Our clinics train walking and balance in stroke and amputee patients, and today they need two machines for it. We want one rehabilitation treadmill: two belts side by side on a base that tilts and shifts sideways, with steps that roll up to it.

1. Volume: 25 a year, at a works cost below €65,000 each.
2. Walkers weigh up to 150 kg and land with three times their weight, anywhere in the walking area.
3. One belt for each foot, driven independently up to 4.5 m/s. Each gives a walking area at least 450 mm wide and 1,600 mm long.
4. The base tilts 10° uphill and downhill at 50°/s, and shifts 50 mm to either side at 500 mm/s. If power fails, tilt, shift and belts must hold with the walker aboard.
5. Three forces and three moments are measured under each foot, up to 20 Hz, also while the base moves. Hands on the rails must not count.
6. Handrails on both sides adjust by 120 mm in height without tools. They take 1,000 N downward or 500 N sideways.
7. The walking surface, when level, is at most 550 mm above the floor. The steps rise no more than 190 mm each, carry 1,500 N and wheel away.
8. In motion the platform stays within 2.7 x 2.15 m, steps apart. The whole weighs at most 1,100 kg and is fixed to a concrete floor with M12 anchors.
9. Where a belt runs onto a roller, no opening at the outer side exceeds 6 mm.
10. Our control cabinet stands apart and supplies 400 V three-phase for 14 kW of motors. All its cables plug in at one place. The walker's stop button has an eight-pole M12 plug.
11. Motion-capture cameras surround the machine, so reflections must be kept down.
12. The maker is a sheet-metal and welding shop with a small machine room. There is no money for moulds, dies or casting patterns.

## Design

**What the walker does to the machine**

A 150 kg walker weighs 1.47 kN and lands with 4.5 kN. The walking area runs from 880 mm ahead of the middle to 945 mm behind it, so a landing at the rear end tips the deck with 4,500 x 0.945 = 4.25 kN m. On the full slope the walker pulls a belt downhill with 1,472 x sin 10° = 255 N. These three figures size the tilt drive, the load cells and the brakes.

**Where to tilt and what to slide on**

A hinge at the rear would be simple. But the deck weighs about 570 kg, and with its middle 1 m from the hinge it would need 5.6 kN m just to be held up. I put the pitch axis at mid-length, where the deck nearly balances. A six-legged platform would give both motions, but needs six actuators where two will do, and the cost aim rules it out.

For the sway I compare two floor rails with a single cross shaft. Rails need machined seats on a long welded frame, and still need a pitch axle above them. One hollow shaft, 60 mm across with a 12 mm wall, does both jobs. The sway carriage slides along it on two self-aligning plain bearings, and the deck rocks on ball bearings round the same sleeves. The shaft lies 375 mm above the floor, level with the rollers, and the belts run at 500 mm.

The carriage must not turn about the shaft. Two cam followers grip a short rail about 333 mm below it, so the peak pitch torque of 5 kN m becomes 15 kN there and at the shaft. With 6.4 kN of weight and landing, that is 16.3 kN at most 0.2 m from an end block: 3.3 kN m on 18,500 mm³, or about 180 MPa in hardened steel.

The price is that the shaft passes through both belt loops. An endless belt could only be changed by taking the deck apart, so each is spliced in place.

**Weighing each foot**

Cells under the slider deck alone would miss what reaches the frame through the rollers. I weigh each belt unit whole, with its motor, so that belt tension and motor torque stay inside it. Three upright cells, two lateral and one fore-aft give the six components. A fourth upright cell would make the unit rock or need shimming.

The worst landing is at the front end, which rests on a single cell. That cell takes 4,500 x 1,280/800 = 7.2 kN, and under 9 kN even if it bears the unit's whole weight. I choose 10 kN cells. Each pulls or pushes through a slender steel rod that is stiff lengthwise and soft sideways. Overload screws stand 0.4 mm clear.

Handrails and footboards belong to the carrier round the units, so hands are not weighed.

**Belts and rollers**

Each motor is 360 mm long. Outside the belt it would fill the room that side beam and base housing need, so it lies inside the loop. It drives the front roller through a toothed belt, 22 to 80 teeth: 1,500 rpm becomes 412 rpm, or 5.3 m/s on a 244 mm roller. I rate the belts at 383 rpm, or 4.9 m/s. The motor's 28.6 N m gives 850 N at the belt. The slope takes 255 N, and sliding friction at an assumed 0.25 takes 370 N.

The end rollers are crowned aluminium tubes on steel shafts. The drive rollers are lagged with rubber. The idler arms move 22 mm either way to tension and track the belt. A screw sets the outer arm, and a cam on a spindle through the frame sets the inner one, so both are reached from outside.

**Moving the deck**

The pitch cylinder pushes a lever 280 mm below the axis. At full tilt its 19 kN peak gives 19 x 0.28 x cos 10° = 5.2 kN m. I limit the drive to 5 kN m, against the 4.25 kN m landing. Its rated 10.5 kN gives 2.9 kN m against 1.4 kN m for a standing walker. At 250 mm/s the deck turns at 51°/s. The cylinder hangs in the carriage, so in sway only its own mass loads it sideways.

The sway cylinder moves about 820 kg with the walker. Before friction, its rated 3.5 kN gives 4.3 m/s², which reaches 500 mm/s in 29 mm. Dampers catch both motions beyond their working ends.

**Rails, boards and steps**

Each handrail stands on two 22 mm stainless bars that slide in leaning posts. Clamp levers seat in dimples 25 mm apart. The 150 mm slide lifts the rail by 136 mm.

The footboards are 12 mm aluminium, screwed from below so that no heads show. The stair has three folded treads and braked castors, which swivel 10 mm outside its ends. Set 35 mm inside them, a wheel that trails inward would stand 59 mm in from the tread's edge, and 1,500 N there would tip the stair with 88 N m against about 80 N m from its own weight. As it is, the wheels stand at most 14 mm in, for 21 N m against about 100 N m. Their brakes reach up to 105 mm beyond the treads, but only at the corners. One castor may carry nearly the whole load, so each is rated for 170 kg. The stair stands free of the deck so that the deck can tilt.

**Made in a sheet and welding shop**

At 25 a year nothing repays a die or pattern. Frames are laser-cut plate, folded sheet and sawn hollow section, welded. Threads and bearing seats that must line up are finished after welding. Roller arms are milled from aluminium plate, and roller shafts, sleeves and rods are turned. Thin-walled sections and aluminium rollers keep the mass down. The welded frames are powder-coated black for the cameras. Bright slide bars and roller arms would still glint there, so the bars are chemically blackened, and the arms are anodised black with their bearing seats masked.

Motors, electric cylinders, bearings, cells, belts, dampers and castors are bought.

**Cables across two motions**

Thirteen sockets sit on one removable panel at the front, no two alike in both shell and key. Two energy chains lying on their sides take the sway. The deck's cables then climb round the cross shaft, and a short free span takes the pitch. Separate wires earth the carriage and the carrier, so that no bearing carries fault current.

**Building and servicing**

Floor frame, carriage and cylinders come first. The belt units are built aside, slid onto the cross tubes and closed in by the side beams. The overload screws are set before the slider decks go on and the belts are spliced. The deck is lowered in, then sleeves and shaft are pushed home. Housings, boards, rails and guards follow. With the posts out, their sockets take lifting eyes. Reaching a belt motor means opening that belt at its splice, which I accept.

**Against the brief**

The model below still lacks the stair's switch, which holds up its release.

1. Cost: not costed; quotes and shop hours must be added up before release. Two actuators, one shaft for two motions and tool-free processes serve it.
2. Landing: cells met, under 9 of 10 kN. Pitch drive: the landing takes 4.25 of 5 kN m, to be tested with the deck's own imbalance on top, once that is worked out. Slider decks, belt frames and cross tubes have still to be calculated for 4,500 N.
3. Belts: met, 482 mm of width and 1,825 mm of length on the wear sheet, 4.9 m/s.
4. Motion: ±10° and ±50 mm met; 51°/s and 500 mm/s are the drives' ratings, to be tested under load. Holding at rest is met for a standing walker: the pitch brake holds about 20 kN at the rod against his 5 kN, the sway brake 6 kN on a level shaft, and a belt brake 290 N against 255 N. Running belts stay open: their brakes close only at rest, so the cabinet needs a 10 kJ storage module to ramp them down, or they coast. Will the buyer's cabinet have one?
5. Measurement: missed without correction, which is to be tested. I estimate that the whole machine rings at about 7.6 Hz in pitch, inside the band. Accelerometers on the deck let the cabinet subtract its inertia forces. A stiffer base would be the real cure, at more mass and cost. To ring above 20 Hz it would have to be (20/7.6)² = 6.9 times as stiff, so I ask the buyer whether corrected forces will do.
6. Handrails: 136 mm met. A 500 N push at mid-rail, fully raised, gives 113 MPa in the bars. At a rail's end it gives about 242 MPa there, before the dimples are counted, and 253 MPa in the posts, against about 350 MPa, so the dimples' notch effect must be calculated and the ends are to be tested, with 1,000 N downward as well, which gives about 180 MPa in the posts.
7. Height and rises: met, 500 mm, and 168 mm at most. Stair load: met, with about 143 MPa against 355 MPa at mid-tread, and also at the end treads' edges, where 1,500 N tips with 21 N m against about 100 N m from the stair's own weight. Boarding: missed. There is a gap of about 150 mm to the belt. For boarding the stair must roll right up to the belt, and a switch on the base must keep all drives off until it stands clear again. That switch has to see the stair anywhere across the 1.5 m between the housings, stop the drives if it or its lead fails, and join the two-channel stop circuit. Its kind, place and wiring are still to be worked out.
8. Space: met, about 2.40 x 1.92 m in motion. Mass: I budgeted 824 kg, and the pieces add up to about 940 kg with the stair. That is within 1,100 kg, to be weighed. The anchor holes suit M12; the anchors' pull and shear are not worked out yet.
9. Openings: up to about 5 mm nominal, to be probed. The belts' side play of about 2 mm comes on top and may open the gap at the drive guard past 6 mm; if the sum confirms it, the guard's lip must come closer.
10. Supply and stop socket: met, 14 kW at 400 V. Single plug-in place: missed by one wire. Only the cabinet's earth wire is screwed to the front cross member instead of plugged in. May it stay so, since it cannot be pulled out by mistake?
11. Reflections: to be tested, with frames, slide bars and roller arms all black.
12. Tooling: met, no moulds, dies or patterns for the shop's own pieces.

design.py (build123d, millimetres) builds the pieces and their assembly, and ends with product, the parts list, where each made piece names the folder of its shop programs. Its other words: bodies: what moves as one, the first standing still; joins: how the copies of a body hold; joints: a tree, each at 0 in the pose drawn; stops: copies that meet at the end of a range; loops: pins that close a linkage; couples: gears, screws, belts and cables; cables: drawn only; order: each copy with the way it comes from, and how far; show: about six seconds of the product at work; carries: the load of its use; yearly: how many are made in a year; spec: the ratings, loads, sizes and flows of such a product; drives: what moves each axis; tools: tool points with their payload; tolerances: datums, sizes and fits that matter, by piece. Part 1 of 5:

FILE: design.py
"""Split-belt force treadmill on a pitch and sway base, with its wheeled stair."""
from math import acos, asin, atan2, cos, degrees, hypot, pi, radians, sin, sqrt, tan

from build123d import *

# x runs along the belts toward the stair. The walker faces -x, so the left side is -y; left copies are numbered first.

PIVOT_Z = 375  # pitch axis, cross shaft and roller axes
PITCH, SWAY, RAIL_LIFT = 10, 50, 150
CLEAR = {3: 3.4, 4: 4.5, 5: 5.5, 6: 6.6, 8: 9, 10: 11, 12: 13.5}  # ISO 273 medium
SINK_D = {6: 11, 8: 15, 10: 17, 12: 20}  # counterbores, and holes that let a screw's head pass
WELD_BUSH, WELD_BUSH_L, RIVET_NUT_D, RIVET_NUT_HEAD = 16, 12, 9, 10  # they give thin walls a full thread, M8 and M6
BUFFER_D, BUFFER_H, BUFFER_TIP, BUFFER_STUD = 57, 45, 40, 12  # the profile dampers at the ends of sway and pitch

# Base housings
HOUSING_IN, HOUSING_OUT, HOUSING_TOP, HOUSING_KINK, HOUSING_TIP, HOUSING_SLOPE = 770, 870, 382, 535, 1125, 25
COVER_T, SEAM, NOTCH, NOTCH_FLANGE = 2, 2, 80, 22
WALL_T, WALL_FOOT, WALL_INSET, WALL_NOTCH = 3, 94, 2.5, 82
ANCHOR_X, ANCHOR_OUT, ANCHOR_D = (-1040, -300, 300, 1040), 55, 14  # M12 floor anchors
LEVELLER, LEVELLER_H, LEVELLER_X, LEVELLER_SCREW_L = 30, 40, 740, 60  # four screws level the base, which is then packed and anchored
COVER_RAIL, COVER_RAIL_L, COVER_RAIL_X, COVER_RAIL_DOWN, COVER_SCREW_PITCH = (40, 8), 380, 310, 330, 340
COLUMN, COLUMN_PLATE = (140, 80, 4), (170, 86, 15)
BLOCK_W, BLOCK_UP, BLOCK_DOWN, BLOCK_IN, BLOCK_T, BLOCK_BORE, BLOCK_SCREWS, BLOCK_SINK = 150, 60, 80, 790, 55, 45, (104, 26), 64
BLOCK_SHIM = 2  # chosen so that the cross shaft lies level
SHAFT_D, SHAFT_WALL, SHAFT_L = 60, 12, 1669

# Floor frame
FLOOR_H, END_PLATE_T = 40, 12
END_MEMBER, END_MEMBER_X, END_SCREW_X = (180, FLOOR_H, 3), 860, 60
MID_MEMBER, MID_MEMBER_X, MID_SCREW_X = (100, FLOOR_H, 3), 130, 25
BRACE, BRACE_ANGLE, BRACE_Y = (120, FLOOR_H, 2), 16, 400
STOOL, STOOL_L, STOOL_X = (80, 100, 5), 190, 628
PANEL, PANEL_T, PANEL_SCREW_Y, SOCKET_PITCH, GROMMET_HOLE = (570, 38, 32), 2, 262, 38, 22
POWER, FEEDBACK, SIGNAL, SENSOR = (23, 20), (17, 16), (16, 16), (12, 16)  # the sockets' shells, and their threads in the panel
SOCKETS = [(SENSOR, 180), (SENSOR, 90), (SIGNAL, 0), (FEEDBACK, 0), (POWER, 0), (FEEDBACK, 80), (POWER, 80), (SENSOR, 0),
           (POWER, 160), (FEEDBACK, 160), (SIGNAL, 180), (FEEDBACK, 240), (POWER, 240)]  # no two have both shell and key alike
EARTH_X, EARTH_Y, EARTH_CARRIAGE, EARTH_DECK = -850, (-550, -525, 300), (-200, 215), (-490, 375)  # protective earth points
LUG_T, LUG_L, WIRE_Z, CLIP_RUN, CLIP_EAR, CLIP_T = 1.2, 26, 3.5, 55, 12, 1.6

# Sway drive
SWAY_Z, SWAY_FLANGE_Y, SWAY_STROKE, SWAY_SCREWS, SWAY_PILOT, SWAY_ROD_THREAD = 82, 50, 80, 72, 50, 20
SWAY_BRACKET, SWAY_BRACKET_DROP, SWAY_BRACKET_R = (130, 120, 8), 12, 12
COUPLER, COUPLER_L, COUPLER_SCREWS = (104, 54, 15), 35, (80, 30)
SWAY_BUFFER_Z, SWAY_FREE, STOP_H, STOP_EAR = 40, 53, 75, (30, 20)  # a buffer lands after SWAY_FREE, and has 21 more to give
SWITCH, SWITCH_HOLES, SWITCH_SINK, SWITCH_SET = (28, 40, 26), ((-8, -11), (8, -11)), 5, 3
SWITCH_PLATE, SWAY_SWITCH_X, SWAY_SWITCH_Y, PITCH_SWITCH = (36, 190, 10), -104, 74, (160, -127)

# Sway carriage. The cross shaft is its only guide; two rollers on a rail keep it from turning about the shaft.
YOKE, YOKE_X, YOKE_Z, YOKE_ARM_IN, YOKE_T, YOKE_BOSS, YOKE_FOOT, YOKE_FRONT, YOKE_SHOULDER = (50, 100, 3), 150, 115, 678, 12, 88, 55, -260, (190, -90)
WEB_Y, WEB_T, WEB_LOW, WEB_TONGUE = 190, 15, 80, 40
GUSSET, GUSSET_RIB, GUSSET_CLIP, GUSSET_T = (128, 88), (24, 170), 20, 10
GUSSET_ARCH = (50, 70)  # the pitch cylinder's rod and its eye pass under it
REACTION_X, REACTION_Y, REACTION_RAIL, REACTION_PITCH, REACTION_SINK = 260, 652, (35, 200, 35), 50, 14
REACTION_SEAT, REACTION_PLATE, FOLLOWER_D, FOLLOWER_W, FOLLOWER_COLLAR = (110, 208, 15), (160, 80, 20), 52, 24, 24  # NUKRE 52
SLEEVE_L, SLEEVE_FLANGE, SLEEVE_FLANGE_T, SLEEVE_COLLAR, SLEEVE_CIRCLE, SLEEVE_LIP, RETAINER_T = 130, 156, 10, 119, 140, 80, 3
SLEEVE_SHIM = 1.5  # chosen to take the end play out of the pitch bearings
BUSHING_D, BUSHING_L, BUSHING_PLAY = 90, 125, 0.5  # plain linear bearing 60 x 90 x 125; its crowned outside lets it tilt by half a degree

# Pitch drive
PITCH_BEARING = (110, 150, 20)  # 61922
CUP_D, CUP_T, CUP_SPIGOT, CUP_SPIGOT_L, CUP_LIP, CUP_CIRCLE, CUP_SINK, CUP_ANGLES = 200, 24, 146, 6, 138, 176, 12, (0, 45, 135, 180, 225, 315)
LEVER, LEVER_T, LEVER_BASE, LEVER_END, LEVER_GAP, PIN_D, PIN_ACCESS = 280, 10, 210, 35, 20, 25, 44
LEVER_FOOT_L, LEVER_FOOT_T = 260, 20
CYLINDER_Y, TRUNNION_X, TRUNNION_W, TRUNNION_D, TRUNNION_BUSH, ROD_D, ROD_STROKE = 620, -220, 110, 20, 24, 40, 60
EYE_D, EYE_W, EYE_BALL = 64, 17, 35.5  # rod end with a PTFE-lined spherical bearing GE 25
LEVER_PAD, LEVER_BUFFER_D, LEVER_BUFFER_H, LEVER_BUFFER_Z = (60, 88, 10), 50, 30, 100

# Carrier
BEAM_IN, BEAM_OUT, BEAM_LOW, BEAM_TOP, BEAM_X, BEAM_T, BEAM_PLATE_T, BEAM_LOBE = 566, 640, 290, 510, 680, 4, 8, 105
BEAM_EAR, BEAM_EAR_Z, STOP_SOCKET = 680, 360, (664, 396)
OUTRIGGER, OUTRIGGER_Y, OUTRIGGER_X = (50, 50, 4), 591, 1060
CROSS, CROSS_X, CROSS_Z, CROSS_SCREWS, DOWEL_D = (120, 100, 4), 400, 358, (88, 68), 10
PITCH_BUFFER_X, PITCH_BUFFER_Y, BUFFER_FOOT = 668, 655, (56, 76, 25)
FOOTBOARD_X, FOOTBOARD_KINK, FOOTBOARD_IN, FOOTBOARD_END, FOOTBOARD_OUT, FOOTBOARD_T = 1150, 580, 510, 805, 910, 12
BRACKET_X, BRACKET_L, BRACKET_SCREWS, OUTRIGGER_SCREW_X, FOOTBOARD_THREAD = 300, 90, (25, 100), (780, 900, 1020), 11  # the footboards are screwed on from below
LEAD_Z = 450  # the load cell leads pass the side beams here, above the front cross tube
BOARD, BOARD_HOLES, BOARD_X, BOARD_Z, BOARD_LIFT = (160, 80, 1.6), (150, 70), -540, 455, 8
BRIDGE_PLUG_PITCH, OUTPUT_PLUG_X = 10, -50  # on the amplifier board
SHIELD, SHIELD_T, SHIELD_X, SHIELD_POSTS = (290, 104, 31.5), 1.5, -510, 266

# Belt units
BELT_W, BELT_T, BELT_GAP, SPLICE_X = 500, 3, 6, 515
BEAD = (7, 2.5)  # a guide bead under each edge of a belt runs beside the rollers' ends, so that the belts cannot meet
ROLLER_D, DRIVE_X, IDLER_X = 244, -960, 1040
ROLLER_L, ROLLER_BORE, ROLLER_SEAT, ROLLER_RECESS, CROWN, CROWN_L, LAGGING_T = 482, 230, 232, 42, 0.5, 100, 2
DISC_T, DISC_HUB, DISC_L, AXLE_D, AXLE_SEAT, AXLE_L, AXLE_Y = 16, 90, 36, 50, 48, 496, 11.8
BALANCE_CIRCLE, BALANCE_HOLES, BALANCE_D = 196, 12, 16  # each set screw in these holes corrects 2 kg mm
ROLLER_BEARING = (40, 80, 18)  # 6208
TRACK_D, TRACK_L, TRACK_DROP = 60, 468, 132
ARM_D, ARM_T, ARM_L, ARM_W, ARM_BOSS, ARM_H, ARM_FLOOR, ARM_RELIEF, ARM_FILLET = 238, 12, 280, 90, 108, 25, 7.2, 70, 12
ARM_HOLES, RING_T, RING_CIRCLE = [(-x, z) for x in (190, 260) for z in (-25, 25)], 3, 94
INNER_ARM_W, ARM_HUB_R, ARM_NECK_T = 150, 112, 7  # the inner arms
ARM_GUIDE, ARM_GUIDE_X, ARM_GUIDE_PLAY = (114, 20, 10), 827, 0.1  # each idler arm slides between two of these bars
CHEEK_IN, CHEEK_OUT, CHEEK_T, CHEEK_BACK, CHEEK_END_Z, CHEEK_BELLY_Z, TAKE_UP, NIP_GAP, NIP_T, NIP_L = 15, 503, 4, 148, 268, 222, 22, 4, 2, 120
TIE_L, TIE_IN, TIE_TUBE, DRIVE_HEAD, DRIVE_ARM_W = 530, 11, (20, 2), 204, 130
RIB, RIB_X, TORQUE_RIB, BULKHEAD_T, BULKHEAD_NOTCH, WINDOW = (60, 60, 3), (-805, 860), (100, 180, 3), 3, (120, 100), (152, 140)
DIAGONAL, DIAGONAL_RUN, DIAGONAL_Y, DIAGONAL_DROP = (20, 20, 2), 420, 255, 5  # they lie clear of the slider deck, so that no footfall bends them
DECK_T, WEAR_T, DECK_IN, DECK_X, DECK_SCREWS = 18, 4, 12, (-880, 945), 380
DECK_SINK = 14.4  # for ISO 10642 M6, 0.5 below the face
BRIDGE_Z, BRIDGE_W, BRIDGE_T, CELL_SPREAD, OVERLOAD_X, OVERLOAD_L, OVERLOAD_GAP = 445, 60, 15, 170, 46, 60, 0.4
CELL_D, CELL_H, CELL_HUB, CELL_THREAD, LATERAL_Z = 60, 32, (32, 4), 15, 385
FLEXURE_D, FLEXURE_IN, FLEXURE_HEX, FLEXURE_SHOULDER, FLEXURE_TAIL, WAIST_D, WAIST_R, ROD_WAY = 12, 14, (18, 8), (17, 6), 43, 8, 3, 34
ADJUSTER_D, ADJUSTER_L, ADJUSTER_HEX, FINE_PITCH, PAD_T, TAPPED_PAD, LINK_PAD_W = 30, 32, (32, 8), 1.5, 12, (104, 60), 60
JACK, JACK_X, JACK_OFF, JACK_BOLT_L = (25, 40, 20), 723, 9, 80
CAM_D, CAM_T, CAM_PLAY, SPINDLE_DROP, SPINDLE_D, SPINDLE_END, SPINDLE_END_L, SPINDLE_FLATS = 76, 10, 0.5, 45, 22, 16, 32, (13, 12)  # the inner side's tensioner
BELT_MOTOR = dict(side=142, length=360, spigot=130, circle=165, screw=10, shaft=32, reach=58, rotor=(80, 170))  # IEC 72 flange 165
MOTOR_PLATE_T, MOTOR_LEAD_X, MOTOR_LEAD_SLOT = 10, -495, (30, 76)
TOOTH_PITCH, MOTOR_TEETH, ROLLER_TEETH, TOOTHED_W, PULLEY_W, PULLEY_Y, CENTRES = 8, 22, 80, 30, 36, 518, 366.5  # 8M, 1160 long
TENSIONER_TEETH, TENSIONER, ECCENTRIC, TENSIONER_L, TENSIONER_SINK = 30, (222, -47), 7, 41, 12  # turned on its screw, it takes up 4.5 of the toothed belt's length
STUB_D, STUB_L, HUB_L, MOTOR_HUB, PULLEY_WASHER_T, KEY = 38, 39, 40, (50, 12), 4, (10, 8, 32)  # DIN 6885 A key
GUARD_T, GUARD_POST, GUARD_POST_X, GUARD_LIP, GUARD_R, GUARD_L, GUARD_END = 1.5, 45, (130, 245), 56.5, 115, 446, (214, 55, 3)  # the guard follows the belt's bead at 3

# Handrails
POST_D, POST_WALL, POST_Y, POST_FOOT, POST_KNEE, POST_R, POST_LEAN, POST_L = 32, 4.6, 645, 440, 645, 90, 25, 548
COLLAR_D, COLLAR_TOP, COLLAR_FLOOR, COLLAR_BORE, COLLAR_SCREW_Z = 55, 560, 20, 32.5, (480, 542)
LIFTING_THREAD = 16  # with the posts out, their sockets take four long eye bolts that lift the deck or the whole machine
BAR_D, BAR_KNEE, BAR_R, BAR_DOWN, BAR_UP = 22, 20, 70, 504, 130  # cold drawn, 350 MPa
LINER_D, LINER_SEAT, LINER_BORE, GLIDE_D, GLIDE_L, GLIDE_THREAD = 25, 10, 22.2, 22.5, 16, 15  # a bar slides on acetal at the post's mouth and at its own foot
GLIDE_SHOULDER, GLIDE_BORE, GLIDE_SINK_D = (8, 10), 8.1, 14  # a shoulder screw holds the glide without crushing it
REST_PIN, BAR_TAIL = (8, 30), (18, 165)  # a bar's glide rests on a pin; at the full lift it meets a screw that stands beside the bar's thinner tail
DIMPLE_PITCH, DIMPLE_D, DIMPLE_DEPTH, DRILL_POINT = 25, 6, 0.5, 118  # the clamp levers seat in these
UPPER_LEAN, UPPER_START, UPPER_WALL, UPPER_SEAT, UPPER_SEAT_L = 12, 25, 5, 22.2, 110
RAIL_D, RAIL_WALL, RAIL_R, RAIL_ANGLE, RAIL_STRAIGHT, RAIL_APEX = 42.4, 2.6, 5000, 21.6, 70, 325
COPE_D, COPE_HORN, VENT_X, VENT_D = 42.5, 6, 130, 4
BOSS_D, BOSS_L, BOSS_SPIGOT, BOSS_RELIEF, BOSS_DOWN, CLAMP_STUD, CLAMP_TURNS = 22, 22, 14, 11, 18, 32, (-25, 40, 140, -20)

# Stair
STAIR_X, STAIR_W, STAIR_T, STAIR_LOW, STAIR_TOP, STAIR_NOSE, STAIR_FLAT = 1314, 1040, 3, 126, 450, 172, 178
TREAD_DEPTH, TREAD_LIP, TREAD_RUN, TREAD_RISE, TREAD_TOP = 183, 40, 179, 140, 448
STAIR_POST_D, STAIR_POST_WALL, STAIR_POST_IN, STAIR_POST_Y = 32, 3, 29, 485
STAIR_RAIL_Z, STAIR_RAIL_SLOPE, STAIR_RAIL_L, STAIR_RAIL_OVER = 1335, 30, 680, 48
PAD, CASTOR_OUT, CASTOR_H, CASTOR_HOLES, CASTOR_TRAIL, WHEEL_D, WHEEL_W = (115, 78, 8), 10, 120, 54, 24, 89, 28  # the castors swivel outside the stair's ends, so that a load on a tread's edge cannot tip it

# Cables
BELT_POWER_D, BASE_POWER_D, FEEDBACK_D, SIGNAL_D, STOP_LEAD_D, SWITCH_LEAD_D, CELL_LEAD_D, EARTH_D, CABLE_BEND = 13, 11, 8, 6, 5, 3.5, 3, 4.5, 3.5
STACK = {-1: (BELT_POWER_D, FEEDBACK_D, SIGNAL_D, STOP_LEAD_D, EARTH_D, EARTH_D, SWITCH_LEAD_D, SWITCH_LEAD_D),  # in the left and the right energy chain, from the top
         1: (BELT_POWER_D, FEEDBACK_D, SIGNAL_D, FEEDBACK_D, BASE_POWER_D)}
CABLE_GAP, FAN_X, FEED_Y, RAMP_Y, RAMP = 1, (-725, -575), 305, (280, 380), 18
CHAIN_PITCH, LINKS, CHAIN_LEAST_R, CHAIN_OUTSIDE, CHAIN_INSIDE, CHAIN_PIN, CHAIN_BAR, CHAIN_Y = 56, 8, 100, (35, 73), (25, 57), 12, 16, 185  # the chains lie on their sides, and take the sway
CHAIN_END_L, CHAIN_FOOT, CHAIN_PROUD, CHAIN_SCREWS, CHAIN_LIFT = 70, 6, 3, (38, 60), 0.5
TRAY_T, TRAY_WALL, TRAY_BACK, TRAY_Y, TRAY_EAR, TRAY_NOTCH = 2, 60, -165, 260, (-420, 380, 40), (50, 45)
RISER_T, RISER_Y, RISER_R, RISER_FRONT, RISER_LEG, RISER_SLOPE = 4, 515, 60, -200, (25, 50), 47
SADDLE, SADDLE_NOTCH, SADDLE_R, FOOT_SADDLE, DECK_SADDLE = (40, 45, 3), (6, 3), 44, (-130, 213, 25), (-400, 251, 0)  # the last two: x, z and slope
CABLE_BRACKET_T, CABLE_BRACKET_H = 5, 12

# Sizes that follow from those above
SIDES, UP, DOWN, AFT, FORE = (-1, 1), (0, 0, 1), (0, 0, -1), (1, 0, 0), (-1, 0, 0)
MEMBER_L = 2 * (HOUSING_IN - END_PLATE_T)
TRENCH = MID_MEMBER_X - MID_MEMBER[0] / 2  # half the room between the mid members
BRACE_FROM, BRACE_TO = MID_MEMBER_X + MID_MEMBER[0] / 2, END_MEMBER_X - END_MEMBER[0] / 2
BRACE_L = (BRACE_TO - BRACE_FROM) / cos(radians(BRACE_ANGLE))
SEAT_PLATE_X = MID_MEMBER_X + MID_MEMBER[0]
SOCKET_Y = [(k - (len(SOCKETS) - 1) / 2) * SOCKET_PITCH for k in range(len(SOCKETS))]
PANEL_X = -END_MEMBER_X - END_MEMBER[0] / 2
BLOCK_Y, BLOCK_SEAT = BLOCK_IN + BLOCK_T / 2, PIVOT_Z - BLOCK_DOWN
COLUMN_TOP = BLOCK_SEAT - BLOCK_SHIM
COLUMN_L = COLUMN_TOP - WALL_T - 2 * COLUMN_PLATE[2]
COLUMN_PLATE_Y = HOUSING_IN + WALL_T + COLUMN_PLATE[1] / 2
STOP_Y = WEB_Y + WEB_T + BUFFER_H + SWAY_FREE
FAR_WEB_Y = STOP_Y + WEB_T + SWAY_FREE + BUFFER_H
YOKE_OUT, YOKE_IN, YOKE_TOP = YOKE_ARM_IN + YOKE_T, YOKE_X - YOKE[0] / 2, YOKE_Z + YOKE[1] / 2
CHEEK_PLATE_Y = 2 * CYLINDER_Y - YOKE_OUT
RAIL_SCREWS = [(k - 1.5) * REACTION_PITCH for k in range(4)]
FOLLOWER_X = [REACTION_X + s * (REACTION_RAIL[0] + FOLLOWER_D) / 2 for s in SIDES]
PIN_Z = PIVOT_Z - LEVER
BEAM_FACE = BEAM_OUT + BEAM_PLATE_T
POST_X = BEAM_X + BEAM_PLATE_T + COLLAR_D / 2
CROSS_LOW, CROSS_TOP = CROSS_Z - CROSS[1] / 2, CROSS_Z + CROSS[1] / 2
UNIT_Y, UNIT_W, BELT_Y = (CHEEK_IN + CHEEK_OUT) / 2, CHEEK_OUT - CHEEK_IN - 2 * CHEEK_T, (BELT_GAP + BELT_W) / 2
TRACK_X = (DRIVE_X + IDLER_X) / 2
DECK_Z = PIVOT_Z + ROLLER_D / 2 - WEAR_T - DECK_T
MOTOR_X, MOTOR_Y = DRIVE_X + CENTRES, CHEEK_OUT - CHEEK_T - MOTOR_PLATE_T
TORQUE_X, TORQUE_Z, BULKHEAD_X = CROSS_X - WINDOW[0] / 2 - TORQUE_RIB[0] / 2, DECK_Z - TORQUE_RIB[1] / 2, CROSS_X + WINDOW[0] / 2
TORQUE_IN = TORQUE_X - TORQUE_RIB[0] / 2
BAYS = [(RIB_X[0] + RIB[0] / 2, -BULKHEAD_X - BULKHEAD_T), (-TORQUE_IN, TORQUE_IN), (BULKHEAD_X + BULKHEAD_T, RIB_X[1] - RIB[0] / 2)]  # each has a diagonal
DECK_SCREW_X = (RIB_X[0], -TORQUE_X, TORQUE_X, RIB_X[1])
UPRIGHT_ROD, LEVEL_ROD = BRIDGE_Z - CELL_H - CROSS_LOW, CROSS_X + CROSS[0] / 2 - TORQUE_IN - CELL_H  # from cell to adjuster
AXLE_SEAT_END = [ROLLER_RECESS + DISC_L - DISC_T + more for more in (0, AXLE_L - ROLLER_L)]  # from the inner and from the outer end
PULLEY_D = {n: n * TOOTH_PITCH / pi - 1.6 for n in (MOTOR_TEETH, ROLLER_TEETH, TENSIONER_TEETH)}
SPINDLE_X, SPINDLE_L = IDLER_X - ARM_L - CAM_D / 2, CHEEK_OUT - CHEEK_T - CHEEK_IN + CAM_PLAY
CARRIAGE_FACE, CHAIN_Z = -YOKE_X - YOKE[0] / 2, FLOOR_H + TRAY_T + CHAIN_LIFT + CHAIN_OUTSIDE[1] / 2
CHAIN_R, CHAIN_BACK = CHAIN_PITCH / 2 / sin(radians(90 / LINKS)), CHAIN_OUTSIDE[0] / 2 + CHAIN_PROUD
CHAIN_X = CARRIAGE_FACE - CHAIN_BACK - CHAIN_R  # the middle of a chain's bend
TRAY_FRONT = CHAIN_X - CHAIN_R - CHAIN_BACK
CHAIN_SCREW_Y = [s * (CHAIN_Y + u) for s in SIDES for u in CHAIN_SCREWS]
REST_PIN_DOWN, LIFT_STOP_DOWN = BAR_DOWN - BAR_KNEE + GLIDE_L + REST_PIN[0] / 2, BAR_DOWN - BAR_KNEE - RAIL_LIFT - 6 / 2
UPPER_L = RAIL_APEX - UPPER_START - RAIL_R + sqrt(RAIL_R**2 - POST_X**2)
UPPER_SLOPE = degrees(asin(POST_X / RAIL_R))
STAIR_L = 2 * TREAD_RUN + TREAD_DEPTH
STAIR_IN = STAIR_W / 2 - STAIR_T
PAD_TOP = CASTOR_H + PAD[2]
STAIR_POST_X = (STAIR_X + STAIR_POST_IN, STAIR_X + STAIR_L - STAIR_POST_IN)
STAIR_POST_L = [STAIR_RAIL_Z - PAD_TOP - (x - STAIR_POST_X[0]) * tan(radians(STAIR_RAIL_SLOPE)) for x in STAIR_POST_X]
CASTORS = [(x, s * (STAIR_IN - PAD[1] / 2)) for s in SIDES for x in (STAIR_X - CASTOR_OUT, STAIR_X + STAIR_L + CASTOR_OUT)]
FOOTBOARD_SCREWS = [*((s * BRACKET_X, BEAM_FACE + y) for s in SIDES for y in BRACKET_SCREWS), *((s * x, OUTRIGGER_Y) for s in SIDES for x in OUTRIGGER_SCREW_X)]


# ---------------------------------------------------------------- features that many pieces share

def grid(w, h, x=0, y=0):
    """The corners of a w x h rectangle about x, y."""
    return [(x + i * w / 2, y + j * h / 2) for i in SIDES for j in SIDES]


def circle(d, angles):
    return [(d / 2 * cos(radians(a)), d / 2 * sin(radians(a))) for a in angles]


SIX, FOUR = range(0, 360, 60), range(45, 360, 90)


def holes(points, d, depth, way=UP):
    """Holes that start at points in a face which looks along way."""
    for p in points:
        with Locations(Plane(p, z_dir=way)):
            Cylinder(d / 2, depth, align=(Align.CENTER, Align.CENTER, Align.MAX), mode=Mode.SUBTRACT)


def rivet_holes(points, wall, way=UP):
    """Holes for flush M6 rivet nuts."""
    for p in points:
        with Locations(Plane(p, z_dir=way)):
            CounterSinkHole(RIVET_NUT_D / 2, RIVET_NUT_HEAD / 2, wall + 1, counter_sink_angle=90)


def rounds(points, d):
    """Round holes in the sketch at hand."""
    with Locations(*points):
        Circle(d / 2, mode=Mode.SUBTRACT)


def box_section(w, h, wall, plane=Plane.XY):
    """Cold-formed hollow section to EN 10219: the outside corners have twice the wall."""
    with BuildSketch(plane) as s:
        RectangleRounded(w, h, 2 * wall)
        RectangleRounded(w - 2 * wall, h - 2 * wall, wall, mode=Mode.SUBTRACT)
    return s.sketch


def ring(d, bore, plane=Plane.XY):
    with BuildSketch(plane) as s:
        Circle(d / 2)
        Circle(bore / 2, mode=Mode.SUBTRACT)
    return s.sketch


def flatted(d, play, plane=Plane.XY):
    """A socket's thread with its flat toward +x, or with play, its hole."""
    with BuildSketch(plane) as s:
        Circle((d + play) / 2)
        with Locations((-1, 0)):
            Rectangle(d + play, 2 * d, mode=Mode.INTERSECT)
    return s.sketch


def hexagon(flats, z, height, mode=Mode.ADD):
    with BuildSketch(Plane.XY.offset(z)) as s:
        RegularPolygon(flats / 2, 6, major_radius=False)
    extrude(s.sketch, amount=height, mode=mode)


def plate(w, h, t, r=3):
    """A laser-cut rectangle about the origin."""
    with BuildSketch() as s:
        RectangleRounded(w, h, r)
    extrude(s.sketch, amount=t)


def contour(points):
    """A turned piece's half section from (diameter, z) pairs."""
    with BuildSketch(Plane.XZ) as s:
        Polygon(*((d / 2, z) for d, z in points), align=None)
    return s.sketch


def fold(a, b, t, height, r=None):
    """A flange folded up square from the edge a to b of a sheet that lies left of it; inside radius r (t, if not given), outside height."""
    a, b, r = Vector(*a, 0), Vector(*b, 0), r or t
    along = (b - a).normalized()
    with BuildSketch(Plane(a, x_dir=along.cross(Vector(UP)), z_dir=-along)) as s:
        with BuildLine():
            RadiusArc((0, 0), (r + t, r + t), -r - t)
            Polyline((r + t, r + t), (r + t, height), (r, height), (r, r + t))
            RadiusArc((r, r + t), (0, t), r)
            Line((0, t), (0, 0))
        make_face()
    extrude(s.sketch, amount=(b - a).length, dir=along)


def tray(w, h, t, height):
    """A sheet about the origin with all four edges folded up."""
    corners = [(i * (w / 2 - 2 * t), j * (h / 2 - 2 * t)) for i, j in ((-1, -1), (1, -1), (1, 1), (-1, 1))]
    with BuildSketch() as s:
        Polygon(*corners, align=None)
    extrude(s.sketch, amount=t)
    for a, b in zip(corners, corners[1:] + corners[:1]):
        fold(a, b, t, height)


def mitred(section, length, angle):
    """A hollow section along x whose ends lie square to the machine when it is turned by angle."""
    extrude(box_section(*section, Plane.YZ), amount=length, both=True)
    for s in SIDES:
        split(bisect_by=Plane((s * length / 2, 0, 0), z_dir=(*lean(-s, 90 - angle), 0)))


def tangent(point, centre, r, side):
    """Where a line from point touches the circle."""
    dx, dy = point[0] - centre[0], point[1] - centre[1]
    a = atan2(dy, dx) + side * acos(r / hypot(dx, dy))
    return (centre[0] + r * cos(a), centre[1] + r * sin(a))


def wrap(wheels, grow):
    """The face inside a band that runs anticlockwise round wheels (x, y, radius), grow outside them."""
    normals = [atan2(b[1] - a[1], b[0] - a[0]) - acos((a[2] - b[2]) / hypot(b[0] - a[0], b[1] - a[1])) for a, b in zip(wheels, wheels[1:] + wheels[:1])]
    on = lambda w, a: (w[0] + (w[2] + grow) * cos(a), w[1] + (w[2] + grow) * sin(a))
    with BuildSketch() as s:
        with BuildLine():
            for k, w in enumerate(wheels):
                come, go = normals[k - 1], normals[k]
                ThreePointArc(on(w, come), on(w, come + (go - come) % radians(360) / 2), on(w, go))
                Line(on(w, go), on(wheels[(k + 1) % len(wheels)], go))
        make_face()
    return s.sketch


def lean(length, angle, start=(0, 0)):
    """The point that lies length from start, angle off the upright."""
    return (start[0] + length * sin(radians(angle)), start[1] + length * cos(radians(angle)))


# ---------------------------------------------------------------- base housings

def housing_line(inset):
    """Kink and tip of a housing's upper edge, inset from its outside."""
    kink = (HOUSING_KINK - inset * tan(radians(HOUSING_SLOPE / 2)), HOUSING_TOP - inset)
    return kink, (HOUSING_TIP - inset, kink[1] - (HOUSING_TIP - inset - kink[0]) * tan(radians(HOUSING_SLOPE)))


def cover_rail_seats(inset):
    """Middle (x, z) and slope of the two cover rails in one half of a housing, inset from its outside."""
    down = lean(COVER_RAIL_DOWN, 90 + HOUSING_SLOPE, (HOUSING_KINK, HOUSING_TOP))
    return [((COVER_RAIL_X, HOUSING_TOP - inset), 0), (lean(-inset, HOUSING_SLOPE, down), HOUSING_SLOPE)]


def cover_screw_seats():
    return [(lean(s * COVER_SCREW_PITCH / 2, 90 + slope, middle), slope) for middle, slope in cover_rail_seats(0) for s in SIDES]


def make_cover(hand=1):
    kink, tip = housing_line(2 * COVER_T)
    vee = NOTCH - HOUSING_TOP + 2 * COVER_T * sqrt(2)  # x less z along the 45 degree flank of the notch
    outline = [(SEAM, SEAM), (tip[0], SEAM), tip, kink, (kink[1] + vee, kink[1]), (2 * SEAM, 2 * SEAM - vee), (SEAM, 2 * SEAM - vee)]
    depth = HOUSING_OUT - HOUSING_IN
    with BuildPart() as p:
        with BuildSketch():
            Polygon(*outline, align=None)
        extrude(amount=COVER_T)
        for k, height in ((1, depth), (2, depth), (3, depth), (4, NOTCH_FLANGE)):
            fold(outline[k], outline[k + 1], COVER_T, height)
        for (x, z), slope in cover_screw_seats():
            holes([(x, z, depth - WALL_T - COVER_RAIL[0] / 2)], CLEAR[6], COVER_T, (*lean(1, slope), 0))
        if hand < 0:
            mirror(about=Plane.YZ, mode=Mode.REPLACE)
    return p.part


def make_right_cover():
    return make_cover(1)


def make_left_cover():
    return make_cover(-1)


MEMBER_SCREW_X = [s * x + k * dx for s in SIDES for x, dx in ((MID_MEMBER_X, MID_SCREW_X), (END_MEMBER_X, END_SCREW_X)) for k in SIDES]
SEAT_SCREW_X = [SEAT_PLATE_X + k * MID_SCREW_X for k in SIDES]  # the right wall also holds the reaction seat


def make_side_wall():
    kink, tip = housing_line(WALL_INSET)
    half = [(tip[0], 2 * WALL_T), tip, kink, (WALL_NOTCH, kink[1]), (WALL_NOTCH, COLUMN_TOP - 1)]
    with BuildPart() as p:
        with BuildSketch():
            Polygon(*half, *((-x, z) for x, z in reversed(half)), align=None)
            rounds([(x, FLOOR_H / 2) for x in MEMBER_SCREW_X] + [(-x, FLOOR_H / 2) for x in SEAT_SCREW_X], CLEAR[10])
            rounds([(-TRUNNION_X, PIN_Z)], PIN_ACCESS)  # the trunnion screw's head enters here when the sway overruns
        extrude(amount=WALL_T)
        fold((-tip[0], 2 * WALL_T), (tip[0], 2 * WALL_T), WALL_T, WALL_FOOT)
        holes([(x, WALL_T, ANCHOR_OUT) for x in ANCHOR_X] + [(s * LEVELLER_X, WALL_T, WALL_T + LEVELLER / 2) for s in SIDES], ANCHOR_D, WALL_T, (0, 1, 0))
    return p.part


def make_levelling_block():
    with BuildPart() as p:
        with BuildSketch():
            Rectangle(LEVELLER, LEVELLER)
        extrude(amount=LEVELLER_H)
        holes([(0, 0, LEVELLER_H)], 12, LEVELLER_H)
    return p.part


def make_cover_rail():
    with BuildPart() as p:
        with BuildSketch():
            Rectangle(COVER_RAIL_L, COVER_RAIL[0])
        extrude(amount=COVER_RAIL[1])
        holes([(s * COVER_SCREW_PITCH / 2, 0, COVER_RAIL[1]) for s in SIDES], 6, COVER_RAIL[1])
    return p.part


def make_column():
    with BuildPart() as p:
        extrude(box_section(*COLUMN), amount=COLUMN_L)
    return p.part


def make_column_plate():
    with BuildPart() as p:
        plate(*COLUMN_PLATE)
        holes([(*q, COLUMN_PLATE[2]) for q in grid(*BLOCK_SCREWS, 0, COLUMN_PLATE_Y - BLOCK_Y)], 12, COLUMN_PLATE[2])
    return p.part


def make_end_block():
    with BuildPart() as p:
        with BuildSketch():
            with Locations((0, (BLOCK_UP - BLOCK_DOWN) / 2)):
                RectangleRounded(BLOCK_W, BLOCK_UP + BLOCK_DOWN, 2)
        extrude(amount=BLOCK_T)
        revolve(contour([(0, BLOCK_T - BLOCK_BORE), (SHAFT_D + 0.02, BLOCK_T - BLOCK_BORE), (SHAFT_D + 0.02, BLOCK_T - 1), (SHAFT_D + 2.02, BLOCK_T), (0, BLOCK_T)]), mode=Mode.SUBTRACT)
        tops = [(x, BLOCK_UP, z) for x, z in grid(*BLOCK_SCREWS, 0, BLOCK_T / 2)]
        holes(tops, CLEAR[12], BLOCK_UP + BLOCK_DOWN, (0, 1, 0))
        holes(tops, SINK_D[12], BLOCK_SINK, (0, 1, 0))
        holes([(0, BLOCK_UP, BLOCK_T / 2)], 10, BLOCK_UP, (0, 1, 0))
    return p.part


def make_block_shim():
    with BuildPart() as p:
        plate(BLOCK_W, BLOCK_T, BLOCK_SHIM)
        holes([(*q, BLOCK_SHIM) for q in grid(*BLOCK_SCREWS)], CLEAR[12], BLOCK_SHIM)
    return p.part


BUSH_OUT = [(WELD_BUSH - 2.2, 0), (WELD_BUSH - 0.2, -1), (WELD_BUSH - 0.2, -WELD_BUSH_L)]


def make_weld_bush():
    """From its face, which is dressed flush with the wall."""
    with BuildPart() as p:
        revolve(contour([(8, 0), *BUSH_OUT, (8, -WELD_BUSH_L)]))
    return p.part


def make_cross_shaft():
    with BuildPart() as p:  # the lead-in that is linished on each end by hand is left off
        extrude(ring(SHAFT_D, SHAFT_D - 2 * SHAFT_WALL), amount=SHAFT_L / 2, both=True)
    return p.part


# ---------------------------------------------------------------- floor frame

def make_rear_member():
    with BuildPart() as p:
        extrude(box_section(*END_MEMBER, Plane.XZ), amount=MEMBER_L / 2, both=True)
    return p.part


def make_front_member():
    w, _, wall = END_MEMBER
    with BuildPart() as p:
        extrude(box_section(*END_MEMBER, Plane.XZ), amount=MEMBER_L / 2, both=True)
        for s in SIDES:
            holes([(s * w / 2, y, 0) for y in SOCKET_Y], GROMMET_HOLE, wall, (s, 0, 0))
        rivet_holes([(-w / 2, s * PANEL_SCREW_Y, 0) for s in SIDES], wall, FORE)
        holes([(place.position.X + END_MEMBER_X, place.position.Y, FLOOR_H / 2) for place in EARTH_POINTS[:3] + CLIP_SCREWS[:2]], WELD_BUSH, wall)
    return p.part


def make_mid_member():
    with BuildPart() as p:
        extrude(box_section(*MID_MEMBER, Plane.XZ), amount=MEMBER_L / 2, both=True)
    return p.part


def member_plate(width, screw_x):
    with BuildPart() as p:
        with BuildSketch():
            RectangleRounded(width, FLOOR_H, 6)
        extrude(amount=END_PLATE_T)
        holes([(s * screw_x, 0, END_PLATE_T) for s in SIDES], 10, END_PLATE_T)
    return p.part


def make_wide_end_plate():
    return member_plate(END_MEMBER[0], END_SCREW_X)


def make_narrow_end_plate():
    return member_plate(MID_MEMBER[0], MID_SCREW_X)


def make_brace():
    with BuildPart() as p:
        mitred(BRACE, BRACE_L, BRACE_ANGLE)
        holes([(0, 0, -FLOOR_H / 2)], 6, BRACE[2], DOWN)  # vent for welding
    return p.part


def channel(length, width, height, t, r=None):
    """A folded U along x, open toward +z."""
    x, y = length / 2, width / 2 - t - (r or t)
    with BuildSketch() as s:
        Rectangle(2 * x, 2 * y)
    extrude(s.sketch, amount=t)
    fold((-x, -y), (x, -y), t, height, r)
    fold((x, y), (-x, y), t, height, r)


def make_stop_stool():
    """It lies on the floor, long enough to be under its buffer at every sway."""
    with BuildPart() as p:
        extrude(box_section(*STOOL), amount=STOOL_L)
    return p.part


def make_connector_panel():
    """It comes off with its sockets. A flat in each hole keeps the socket's key where it belongs."""
    with BuildPart() as p:
        tray(*PANEL[:2], PANEL_T, PANEL[2] - 0.3)
        holes([(s * PANEL_SCREW_Y, 0, PANEL_T) for s in SIDES], CLEAR[6], PANEL_T)
        for y, ((_, d), _) in zip(SOCKET_Y, SOCKETS):
            extrude(flatted(d, 0.3, Plane.XY.shift_origin((y, 0, 0))), amount=PANEL_T, mode=Mode.SUBTRACT)
    return p.part


def make_chain_tray():
    """It lies on the front mid member and two braces. The energy chains glide on it, and start at its wall; the sway switches' leads come up through its notch."""
    front, (x, y, run), (wide, deep) = TRAY_FRONT + TRAY_T, TRAY_EAR, TRAY_NOTCH
    half = [(front, y), (x, y), (x + run, TRAY_Y), (TRAY_BACK, TRAY_Y), (TRAY_BACK, wide / 2), (TRAY_BACK - deep, wide / 2)]
    with BuildPart() as p:
        with BuildSketch() as s:
            Polygon(*((u, -v) for u, v in half), *reversed(half), align=None)
            fillet(s.vertices(), 6)
        extrude(amount=TRAY_T)
        fold((front, TRAY_Y), (front, -TRAY_Y), TRAY_T, TRAY_WALL)
        holes([(TRAY_FRONT, v, CHAIN_Z - FLOOR_H) for v in CHAIN_SCREW_Y], CLEAR[6], TRAY_T, AFT)
    return p.part


# ---------------------------------------------------------------- sway drive and carriage

def switch_screws(x, y, turn):
    """Where the two screws of a limit switch at x, y stand; turn is 1, or -1 for one turned end for end."""
    return [(x + turn * u, y + turn * v) for u, v in SWITCH_HOLES]


SWAY_SWITCHES = [(0, s * SWAY_SWITCH_Y, -s) for s in SIDES]  # on their plate; they see the edge of the web that the cylinder pushes


def make_switch_plate():
    with BuildPart() as p:
        plate(*SWITCH_PLATE)
        holes([(*q, SWITCH_PLATE[2]) for switch in SWAY_SWITCHES for q in switch_screws(*switch)], 4, SWITCH_PLATE[2])
    return p.part


def make_sway_bracket():
    """A U that stands between the mid members and carries the sway cylinder. Its x is up."""
    high, deep, t = SWAY_BRACKET
    with BuildPart() as p:
        channel(high, 2 * TRENCH, deep, t, SWAY_BRACKET_R)
        with BuildSketch(Plane.XZ):
            Polygon((high / 2, deep / 2), (high / 2, deep), (FLOOR_H - high / 2, deep), align=None)
        extrude(amount=2 * TRENCH, both=True, mode=Mode.SUBTRACT)
        holes([(SWAY_BRACKET_DROP, 0, t)], SWAY_PILOT + 0.4, t)
        holes([(*q, t) for q in grid(SWAY_SCREWS, SWAY_SCREWS, SWAY_BRACKET_DROP)], CLEAR[10], t)
    return p.part


def both_halves(half):
    """The outline, in the sketch at hand, of which half is the side toward +x."""
    Polygon(*half, *((-x, y) for x, y in reversed(half)), align=None)


def make_stop_plate():
    """It stands between the mid members, and both sway buffers land on it."""
    ear, high = TRENCH + STOP_EAR[0], FLOOR_H + STOP_EAR[1]
    with BuildPart() as p:
        with BuildSketch():
            both_halves([(TRENCH, 2), (TRENCH, FLOOR_H), (ear, FLOOR_H), (ear, high), (WEB_TONGUE, STOP_H)])
        extrude(amount=WEB_T)
    return p.part


def make_reaction_seat():
    """About the middle of its rail."""
    w, length, t = REACTION_SEAT
    with BuildPart() as p:
        with BuildSketch():
            with Locations((BRACE_FROM + w / 2 - REACTION_X, MEMBER_L / 2 - length / 2 - REACTION_Y)):
                RectangleRounded(w, length, 3)
        extrude(amount=t)
        holes([(0, y, t) for y in RAIL_SCREWS], 12, t)
    return p.part


def make_long_carriage_tube():
    with BuildPart() as p:
        extrude(box_section(*YOKE, Plane.XZ), amount=YOKE_ARM_IN, both=True)
    return p.part


def make_short_carriage_tube():
    """It draws the energy chains along."""
    with BuildPart() as p:
        extrude(box_section(*YOKE, Plane.XZ.offset(-CHEEK_PLATE_Y)), amount=CHEEK_PLATE_Y + YOKE_ARM_IN)
        rivet_holes([(-YOKE[0] / 2, y, CHAIN_Z - YOKE_Z) for y in CHAIN_SCREW_Y], YOKE[2], FORE)
    return p.part


def make_cable_riser():
    """About the cross shaft. It stands on the front carriage tube, between the belt's edge and the cables, and leads them up round the pitch axis."""
    top, (wide, deep), r = YOKE_TOP - PIVOT_Z, RISER_LEG, RISER_R
    with BuildPart() as p:
        with BuildSketch() as s:
            Polygon((RISER_FRONT, top), (-YOKE_IN, top), (-YOKE_IN, top - deep), (wide - YOKE_IN, top - deep), (r, -1.5 * r), (r, r), (-wide, r), (RISER_FRONT, top / 2), align=None)
            fillet([v for v in s.vertices() if v.Y > top + 1], r - 2)
            rounds([(0, 0)], SHAFT_D + 16)
        extrude(amount=RISER_T)
    return p.part


def make_cable_saddle():
    """The cables lie side by side on it along x, under two ties."""
    with BuildPart() as p:
        with BuildSketch():
            RectangleRounded(*SADDLE[:2], 2)
            with Locations(*grid(SADDLE[0] / 2, SADDLE[1])):
                Rectangle(SADDLE_NOTCH[0], 2 * SADDLE_NOTCH[1], mode=Mode.SUBTRACT)
        extrude(amount=SADDLE[2])
    return p.part


def make_carriage_arm():
    (x, z), low, toe = YOKE_SHOULDER, YOKE_FOOT - PIVOT_Z, YOKE_IN + YOKE[0] + REACTION_PLATE[0] + YOKE_T
    with BuildPart() as p:
        with BuildSketch() as s:
            with BuildLine():
                right, left = tangent((x, z), (0, 0), YOKE_BOSS, 1), tangent((-x, z), (0, 0), YOKE_BOSS, -1)
                Polyline(left, (-x, z), (YOKE_FRONT, -2 * LEVER - low), (YOKE_FRONT, low), (toe, low), (toe, low + 30), (x, YOKE_TOP - PIVOT_Z), (x, z), right)
                ThreePointArc(right, (0, YOKE_BOSS), left)
            make_face()
            fillet([v for v in s.vertices() if v.Y < 0], 12)
            rounds([(0, 0)], SLEEVE_COLLAR + 2)
            with Locations((0, 45 - LEVER)):  # the lever's pin goes in here
                RectangleRounded(2 * YOKE_IN - 70, 90 + PIN_ACCESS, 25, mode=Mode.SUBTRACT)
        extrude(amount=YOKE_T)
        holes([(*q, YOKE_T) for q in (*circle(SLEEVE_CIRCLE, SIX), *((x, z - PIVOT_Z) for x, z in earth_holes(4)))], 8, YOKE_T)
        holes([(TRUNNION_X, -LEVER, YOKE_T)], TRUNNION_BUSH, YOKE_T)
        holes([(*q, YOKE_T) for s in SIDES for q in switch_screws(s * PITCH_SWITCH[0], PITCH_SWITCH[1], 1)], 4, YOKE_T)
    return p.part


def make_trunnion_cheek():
    with BuildPart() as p:
        with BuildSketch():
            with Locations(((YOKE_FRONT + YOKE_IN) / 2, (YOKE_FOOT + YOKE_TOP) / 2 - PIN_Z)):
                RectangleRounded(YOKE_IN - YOKE_FRONT, YOKE_TOP - YOKE_FOOT, 6)
            rounds([(0, 0)], PIN_ACCESS)
        extrude(amount=YOKE_T)
        holes([(TRUNNION_X, 0, YOKE_T)], TRUNNION_BUSH, YOKE_T)
    return p.part


def make_carriage_web():
    """It ties the two tubes, and carries a sway buffer on its tongue. The sway cylinder pushes on the left one."""
    tip = SWAY_BUFFER_Z - BUFFER_D / 2
    with BuildPart() as p:
        with BuildSketch():
            both_halves([(WEB_TONGUE, tip), (COUPLER[0] / 2 + 10, WEB_LOW - 20), (TRENCH, WEB_LOW), (YOKE_IN, WEB_LOW), (YOKE_IN, YOKE_TOP - 2 * YOKE[2])])
        extrude(amount=WEB_T)
        holes([(*q, WEB_T) for q in grid(*COUPLER_SCREWS, 0, SWAY_Z)], CLEAR[8], WEB_T)
        holes([(0, SWAY_BUFFER_Z, WEB_T)], 10, WEB_T)
    return p.part


def gusset_back():
    """From a gusset's toe to the top of its rib, which runs up the arm outside the side beam."""
    (foot, knee), (rib, top) = GUSSET, GUSSET_RIB
    return (foot, 0), (foot, GUSSET_T), (rib, knee), (rib, top - 30), (GUSSET_T, top), (0, top)


def make_carriage_gusset():
    """Leads pass its clipped corner."""
    with BuildPart() as p:
        with BuildSketch():
            Polygon((GUSSET_CLIP, 0), *gusset_back(), (0, GUSSET_CLIP), align=None)
        extrude(amount=GUSSET_T)
    return p.part


def make_trunnion_gusset():
    """It continues the short tube over the pitch cylinder's rod: one leg is welded down the trunnion cheek, the other down the arm, each from both sides."""
    span, low, (wide, high) = YOKE_ARM_IN - CHEEK_PLATE_Y - YOKE_T, -YOKE[1], GUSSET_ARCH
    with BuildPart() as p:
        with BuildSketch():
            Polygon((0, low), (span, low), (span, 0), *gusset_back(), align=None)
            with Locations((YOKE_ARM_IN - CYLINDER_Y, low)):
                SlotOverall(2 * high, wide, rotation=90, mode=Mode.SUBTRACT)
        extrude(amount=GUSSET_T)
    return p.part


def make_reaction_plate():
    """About the middle between its rollers."""
    w, length, t = REACTION_PLATE
    with BuildPart() as p:
        with BuildSketch():
            with Locations((YOKE_IN + YOKE[0] + w / 2 - REACTION_X, YOKE_ARM_IN - length / 2 - REACTION_Y)):
                RectangleRounded(w, length, 3)
        extrude(amount=t)
        holes([(x - REACTION_X, 0, t) for x in FOLLOWER_X], FOLLOWER_COLLAR, t)
    return p.part

def make_lever_pad():
    with BuildPart() as p:
        plate(*LEVER_PAD)
        holes([(0, LEVER_BUFFER_Z - YOKE_Z, LEVER_PAD[2])], 10, LEVER_PAD[2])
    return p.part


SLEEVE_STEP = YOKE_OUT + SLEEVE_SHIM + SLEEVE_FLANGE_T - BEAM_FACE - CUP_T
SLEEVE_OUT = [(SLEEVE_FLANGE - 2, 0), (SLEEVE_FLANGE, 1), (SLEEVE_FLANGE, SLEEVE_FLANGE_T), (SLEEVE_COLLAR, SLEEVE_FLANGE_T), (SLEEVE_COLLAR, SLEEVE_STEP),
              (PITCH_BEARING[0], SLEEVE_STEP), (PITCH_BEARING[0], SLEEVE_STEP + 22), (PITCH_BEARING[0] - 2, SLEEVE_STEP + 26), (PITCH_BEARING[0] - 2, SLEEVE_L - 1), (PITCH_BEARING[0] - 4, SLEEVE_L)]
SLEEVE_IN = [(BUSHING_D + 2, 0), (BUSHING_D, 1), (BUSHING_D, BUSHING_L + 2 * BUSHING_PLAY), (SLEEVE_LIP, BUSHING_L + 2 * BUSHING_PLAY), (SLEEVE_LIP, SLEEVE_L)]


def make_sleeve():
    with BuildPart() as p:
        revolve(contour(SLEEVE_OUT + SLEEVE_IN[::-1]))
        holes([(*q, 0) for q in circle(SLEEVE_CIRCLE, SIX)], CLEAR[8], SLEEVE_FLANGE_T, DOWN)
    return p.part


def sleeve_ring(bore, t):
    with BuildPart() as p:
        with BuildSketch():
            Circle(SLEEVE_FLANGE / 2)
            rounds([(0, 0)], bore)
            rounds(circle(SLEEVE_CIRCLE, SIX), CLEAR[8])
        extrude(amount=t)
    return p.part


def make_bushing_retainer():
    return sleeve_ring(SLEEVE_LIP, RETAINER_T)


def make_sleeve_shim():
    return sleeve_ring(SLEEVE_COLLAR + 2, SLEEVE_SHIM)


# ---------------------------------------------------------------- carrier and pitch drive

def make_beam_channel():
    """Its origin lies midway between its flanges."""
    mid, height = (BEAM_TOP + BEAM_LOW) / 2, BEAM_TOP - BEAM_LOW
    with BuildPart() as p:
        channel(2 * BEAM_X, height, BEAM_OUT - BEAM_IN, BEAM_T)
        holes([(0, PIVOT_Z - mid, BEAM_T)], SHAFT_D + 10, BEAM_T)
        holes([(s * TORQUE_X, LATERAL_Z - mid, BEAM_T) for s in SIDES], ROD_WAY, BEAM_T)
        holes([(s * CROSS_X, LEAD_Z - mid, BEAM_T) for s in SIDES], GROMMET_HOLE, BEAM_T)
        with BuildSketch():
            with Locations(*((s * CROSS_X, CROSS_Z - mid) for s in SIDES)):
                RectangleRounded(CROSS[0] + 2, CROSS[1] + 2, 6)
        extrude(amount=BEAM_T, mode=Mode.SUBTRACT)
    return p.part


SHIELD_SCREWS = [(SHIELD_X + s * SHIELD_POSTS / 2, BOARD_Z) for s in SIDES]
CROSS_DOWELS = [s * CROSS_SCREWS[0] / 2 for s in SIDES]  # reamed with the carrier bolted up; they pass the pitch moment to the left beam


def make_beam_plate():
    own = lambda points: [(x, z - PIVOT_Z, BEAM_PLATE_T) for x, z in points]
    with BuildPart() as p:
        with BuildSketch():
            with Locations((0, (BEAM_TOP + BEAM_LOW) / 2 - PIVOT_Z)):
                Rectangle(2 * BEAM_X, BEAM_TOP - BEAM_LOW)
            Circle(BEAM_LOBE)
            rounds([(0, 0)], CUP_SPIGOT + 0.4)
        extrude(amount=BEAM_PLATE_T)
        holes(own(q for s in SIDES for q in grid(*CROSS_SCREWS, s * CROSS_X, CROSS_Z)), CLEAR[12], BEAM_PLATE_T)
        holes(own((s * CROSS_X + x, CROSS_Z) for s in SIDES for x in CROSS_DOWELS), DOWEL_D, BEAM_PLATE_T)
        holes(own((s * TORQUE_X, LATERAL_Z) for s in SIDES), ROD_WAY, BEAM_PLATE_T)
        holes(own([(-CROSS_X, LEAD_Z)]), GROMMET_HOLE, BEAM_PLATE_T)
        holes([(*q, BEAM_PLATE_T) for q in circle(CUP_CIRCLE, CUP_ANGLES)] + own(earth_holes(5)), 8, BEAM_PLATE_T)
        holes(own(grid(*BOARD_HOLES, BOARD_X, BOARD_Z)), 3, BEAM_PLATE_T)
        holes(own(SHIELD_SCREWS), 4, BEAM_PLATE_T)
    return p.part


def make_beam_end():
    """Its x runs outward from the beam's inner face, its y up from the beam's underside."""
    top, ear = BEAM_TOP - BEAM_LOW, BEAM_EAR_Z - BEAM_LOW
    with BuildPart() as p:
        with BuildSketch():
            Polygon((0, 0), (BEAM_FACE - BEAM_IN, 0), (BEAM_FACE - BEAM_IN, ear - 30), (BEAM_EAR - BEAM_IN, ear), (BEAM_EAR - BEAM_IN, top), (0, top), align=None)
            rounds([(OUTRIGGER_Y - BEAM_IN, top - OUTRIGGER[1] / 2)], 12)  # vents the beam through the outrigger
        extrude(amount=BEAM_PLATE_T)
        extrude(flatted(SENSOR[1], 0.3, Plane((STOP_SOCKET[0] - BEAM_IN, STOP_SOCKET[1] - BEAM_LOW, 0), x_dir=(0, 1, 0))), amount=BEAM_PLATE_T, mode=Mode.SUBTRACT)
    return p.part


def make_buffer_foot():
    """About its buffer."""
    w, length, t = BUFFER_FOOT
    with BuildPart() as p:
        with BuildSketch():
            with Locations((0, (w - length) / 2)):
                RectangleRounded(w, length, 6)
        extrude(amount=t)
        holes([(0, 0, t)], 10, t)
    return p.part


OUTRIGGER_L = OUTRIGGER_X - BEAM_X - BEAM_PLATE_T


def footboard_bearer(length, screws):
    """A tube along x with a bevelled nose. The screws go in through its underside."""
    with BuildPart() as p:
        extrude(box_section(*OUTRIGGER, Plane.YZ), amount=length + OUTRIGGER[1])
        split(bisect_by=Plane((length, 0, 0), z_dir=(-1, 0, 1)))
        holes([(x, 0, OUTRIGGER[1] / 2) for x in screws], CLEAR[6], OUTRIGGER[2])
        holes([(x, 0, -OUTRIGGER[1] / 2) for x in screws if x < length - OUTRIGGER[1] / 2], SINK_D[6], OUTRIGGER[2], DOWN)
    return p.part


def make_outrigger():
    return footboard_bearer(OUTRIGGER_L, [x - BEAM_X - BEAM_PLATE_T for x in OUTRIGGER_SCREW_X])


def make_footboard_bracket():
    return footboard_bearer(BRACKET_L, BRACKET_SCREWS)


def make_cable_bracket():
    """An arm under the side beam, which carries a cable saddle. Its x is the machine's y."""
    stem, outer, top = BEAM_IN + 2 * BEAM_T, BEAM_OUT - 10, DECK_SADDLE[1] - SADDLE[2]
    low = top - CABLE_BRACKET_H
    with BuildPart() as p:
        with BuildSketch() as s:
            Polygon((RISER_Y, low), (stem + 8, low), (outer, BEAM_LOW - 8), (outer, BEAM_LOW), (stem, BEAM_LOW), (stem, top), (RISER_Y, top), align=None)
            fillet([v for v in s.vertices() if v.Y < BEAM_LOW - 1], 2)
        extrude(amount=CABLE_BRACKET_T)
    return p.part


CROSS_L = 2 * (BEAM_OUT - END_PLATE_T)


def make_cross_tube():
    with BuildPart() as p:
        extrude(box_section(*CROSS, Plane.XZ), amount=CROSS_L / 2, both=True)
        for k in SIDES:  # the flexure rods, and the box spanner that tightens them, pass clear through both walls
            holes([(0, s * (UNIT_Y + j * CELL_SPREAD), k * CROSS[1] / 2) for s in SIDES for j in (-1, 0, 1)], ROD_WAY, CROSS[2], (0, 0, k))
            holes([(k * CROSS[0] / 2, s * UNIT_Y, 0) for s in SIDES], ROD_WAY, CROSS[2], (k, 0, 0))
    return p.part


def make_cross_tube_plate():
    with BuildPart() as p:
        plate(*CROSS[:2], END_PLATE_T, 2 * CROSS[2])
        holes([(*q, END_PLATE_T) for q in grid(*CROSS_SCREWS)], 12, END_PLATE_T)
        holes([(x, 0, END_PLATE_T) for x in CROSS_DOWELS], DOWEL_D, END_PLATE_T)
    return p.part


def make_tapped_pad():
    with BuildPart() as p:
        plate(*TAPPED_PAD, PAD_T)
        holes([(0, 0, PAD_T)], ADJUSTER_D, PAD_T)  # M30 x 1.5
    return p.part


CUP_OUT = [(CUP_D - 2, 0), (CUP_D, 1), (CUP_D, CUP_T), (CUP_SPIGOT, CUP_T), (CUP_SPIGOT, CUP_T + CUP_SPIGOT_L - 1), (CUP_SPIGOT - 2, CUP_T + CUP_SPIGOT_L)]
CUP_SEAT = PITCH_BEARING[1] - 0.04  # N7
CUP_IN = [(CUP_SEAT + 2, 0), (CUP_SEAT, 1), (CUP_SEAT, PITCH_BEARING[2]), (CUP_LIP, PITCH_BEARING[2]), (CUP_LIP, CUP_T + CUP_SPIGOT_L)]


def make_pitch_bearing_housing():
    with BuildPart() as p:
        revolve(contour(CUP_OUT + CUP_IN[::-1]))
        tops = [(*q, 0) for q in circle(CUP_CIRCLE, CUP_ANGLES)]
        holes(tops, CLEAR[8], CUP_T, DOWN)
        holes(tops, SINK_D[8], CUP_SINK, DOWN)
    return p.part


def make_lever_foot():
    """It spans the side beam's whole underside, and passes the fork's moment to web and plate, so that the thin flange carries none."""
    with BuildPart() as p:
        plate(LEVER_FOOT_L, BEAM_OUT - BEAM_IN, LEVER_FOOT_T)
    return p.part


def make_pitch_lever():
    """Its edge stands square to the lever buffer at full pitch, and flares toward the root."""
    root, (x, y) = (LEVER_BASE / 2, BEAM_LOW - LEVER_FOOT_T - PIN_Z), lean(LEVER_END, 90 + PITCH)
    with BuildPart() as p:
        with BuildSketch():
            with BuildLine():
                for s in SIDES:
                    TangentArc((s * x, y), (s * root[0], root[1]), tangent=lean(1, s * PITCH))
                Line(root, (-root[0], root[1]))
                ThreePointArc((-x, y), (0, -LEVER_END), (x, y))
            make_face()
        extrude(amount=LEVER_T)
        holes([(0, 0, LEVER_T)], PIN_D, LEVER_T)
    return p.part


PIN_CLAMP, PIN_WASHER = LEVER_GAP + 2 * LEVER_T, (17, 40, 6)
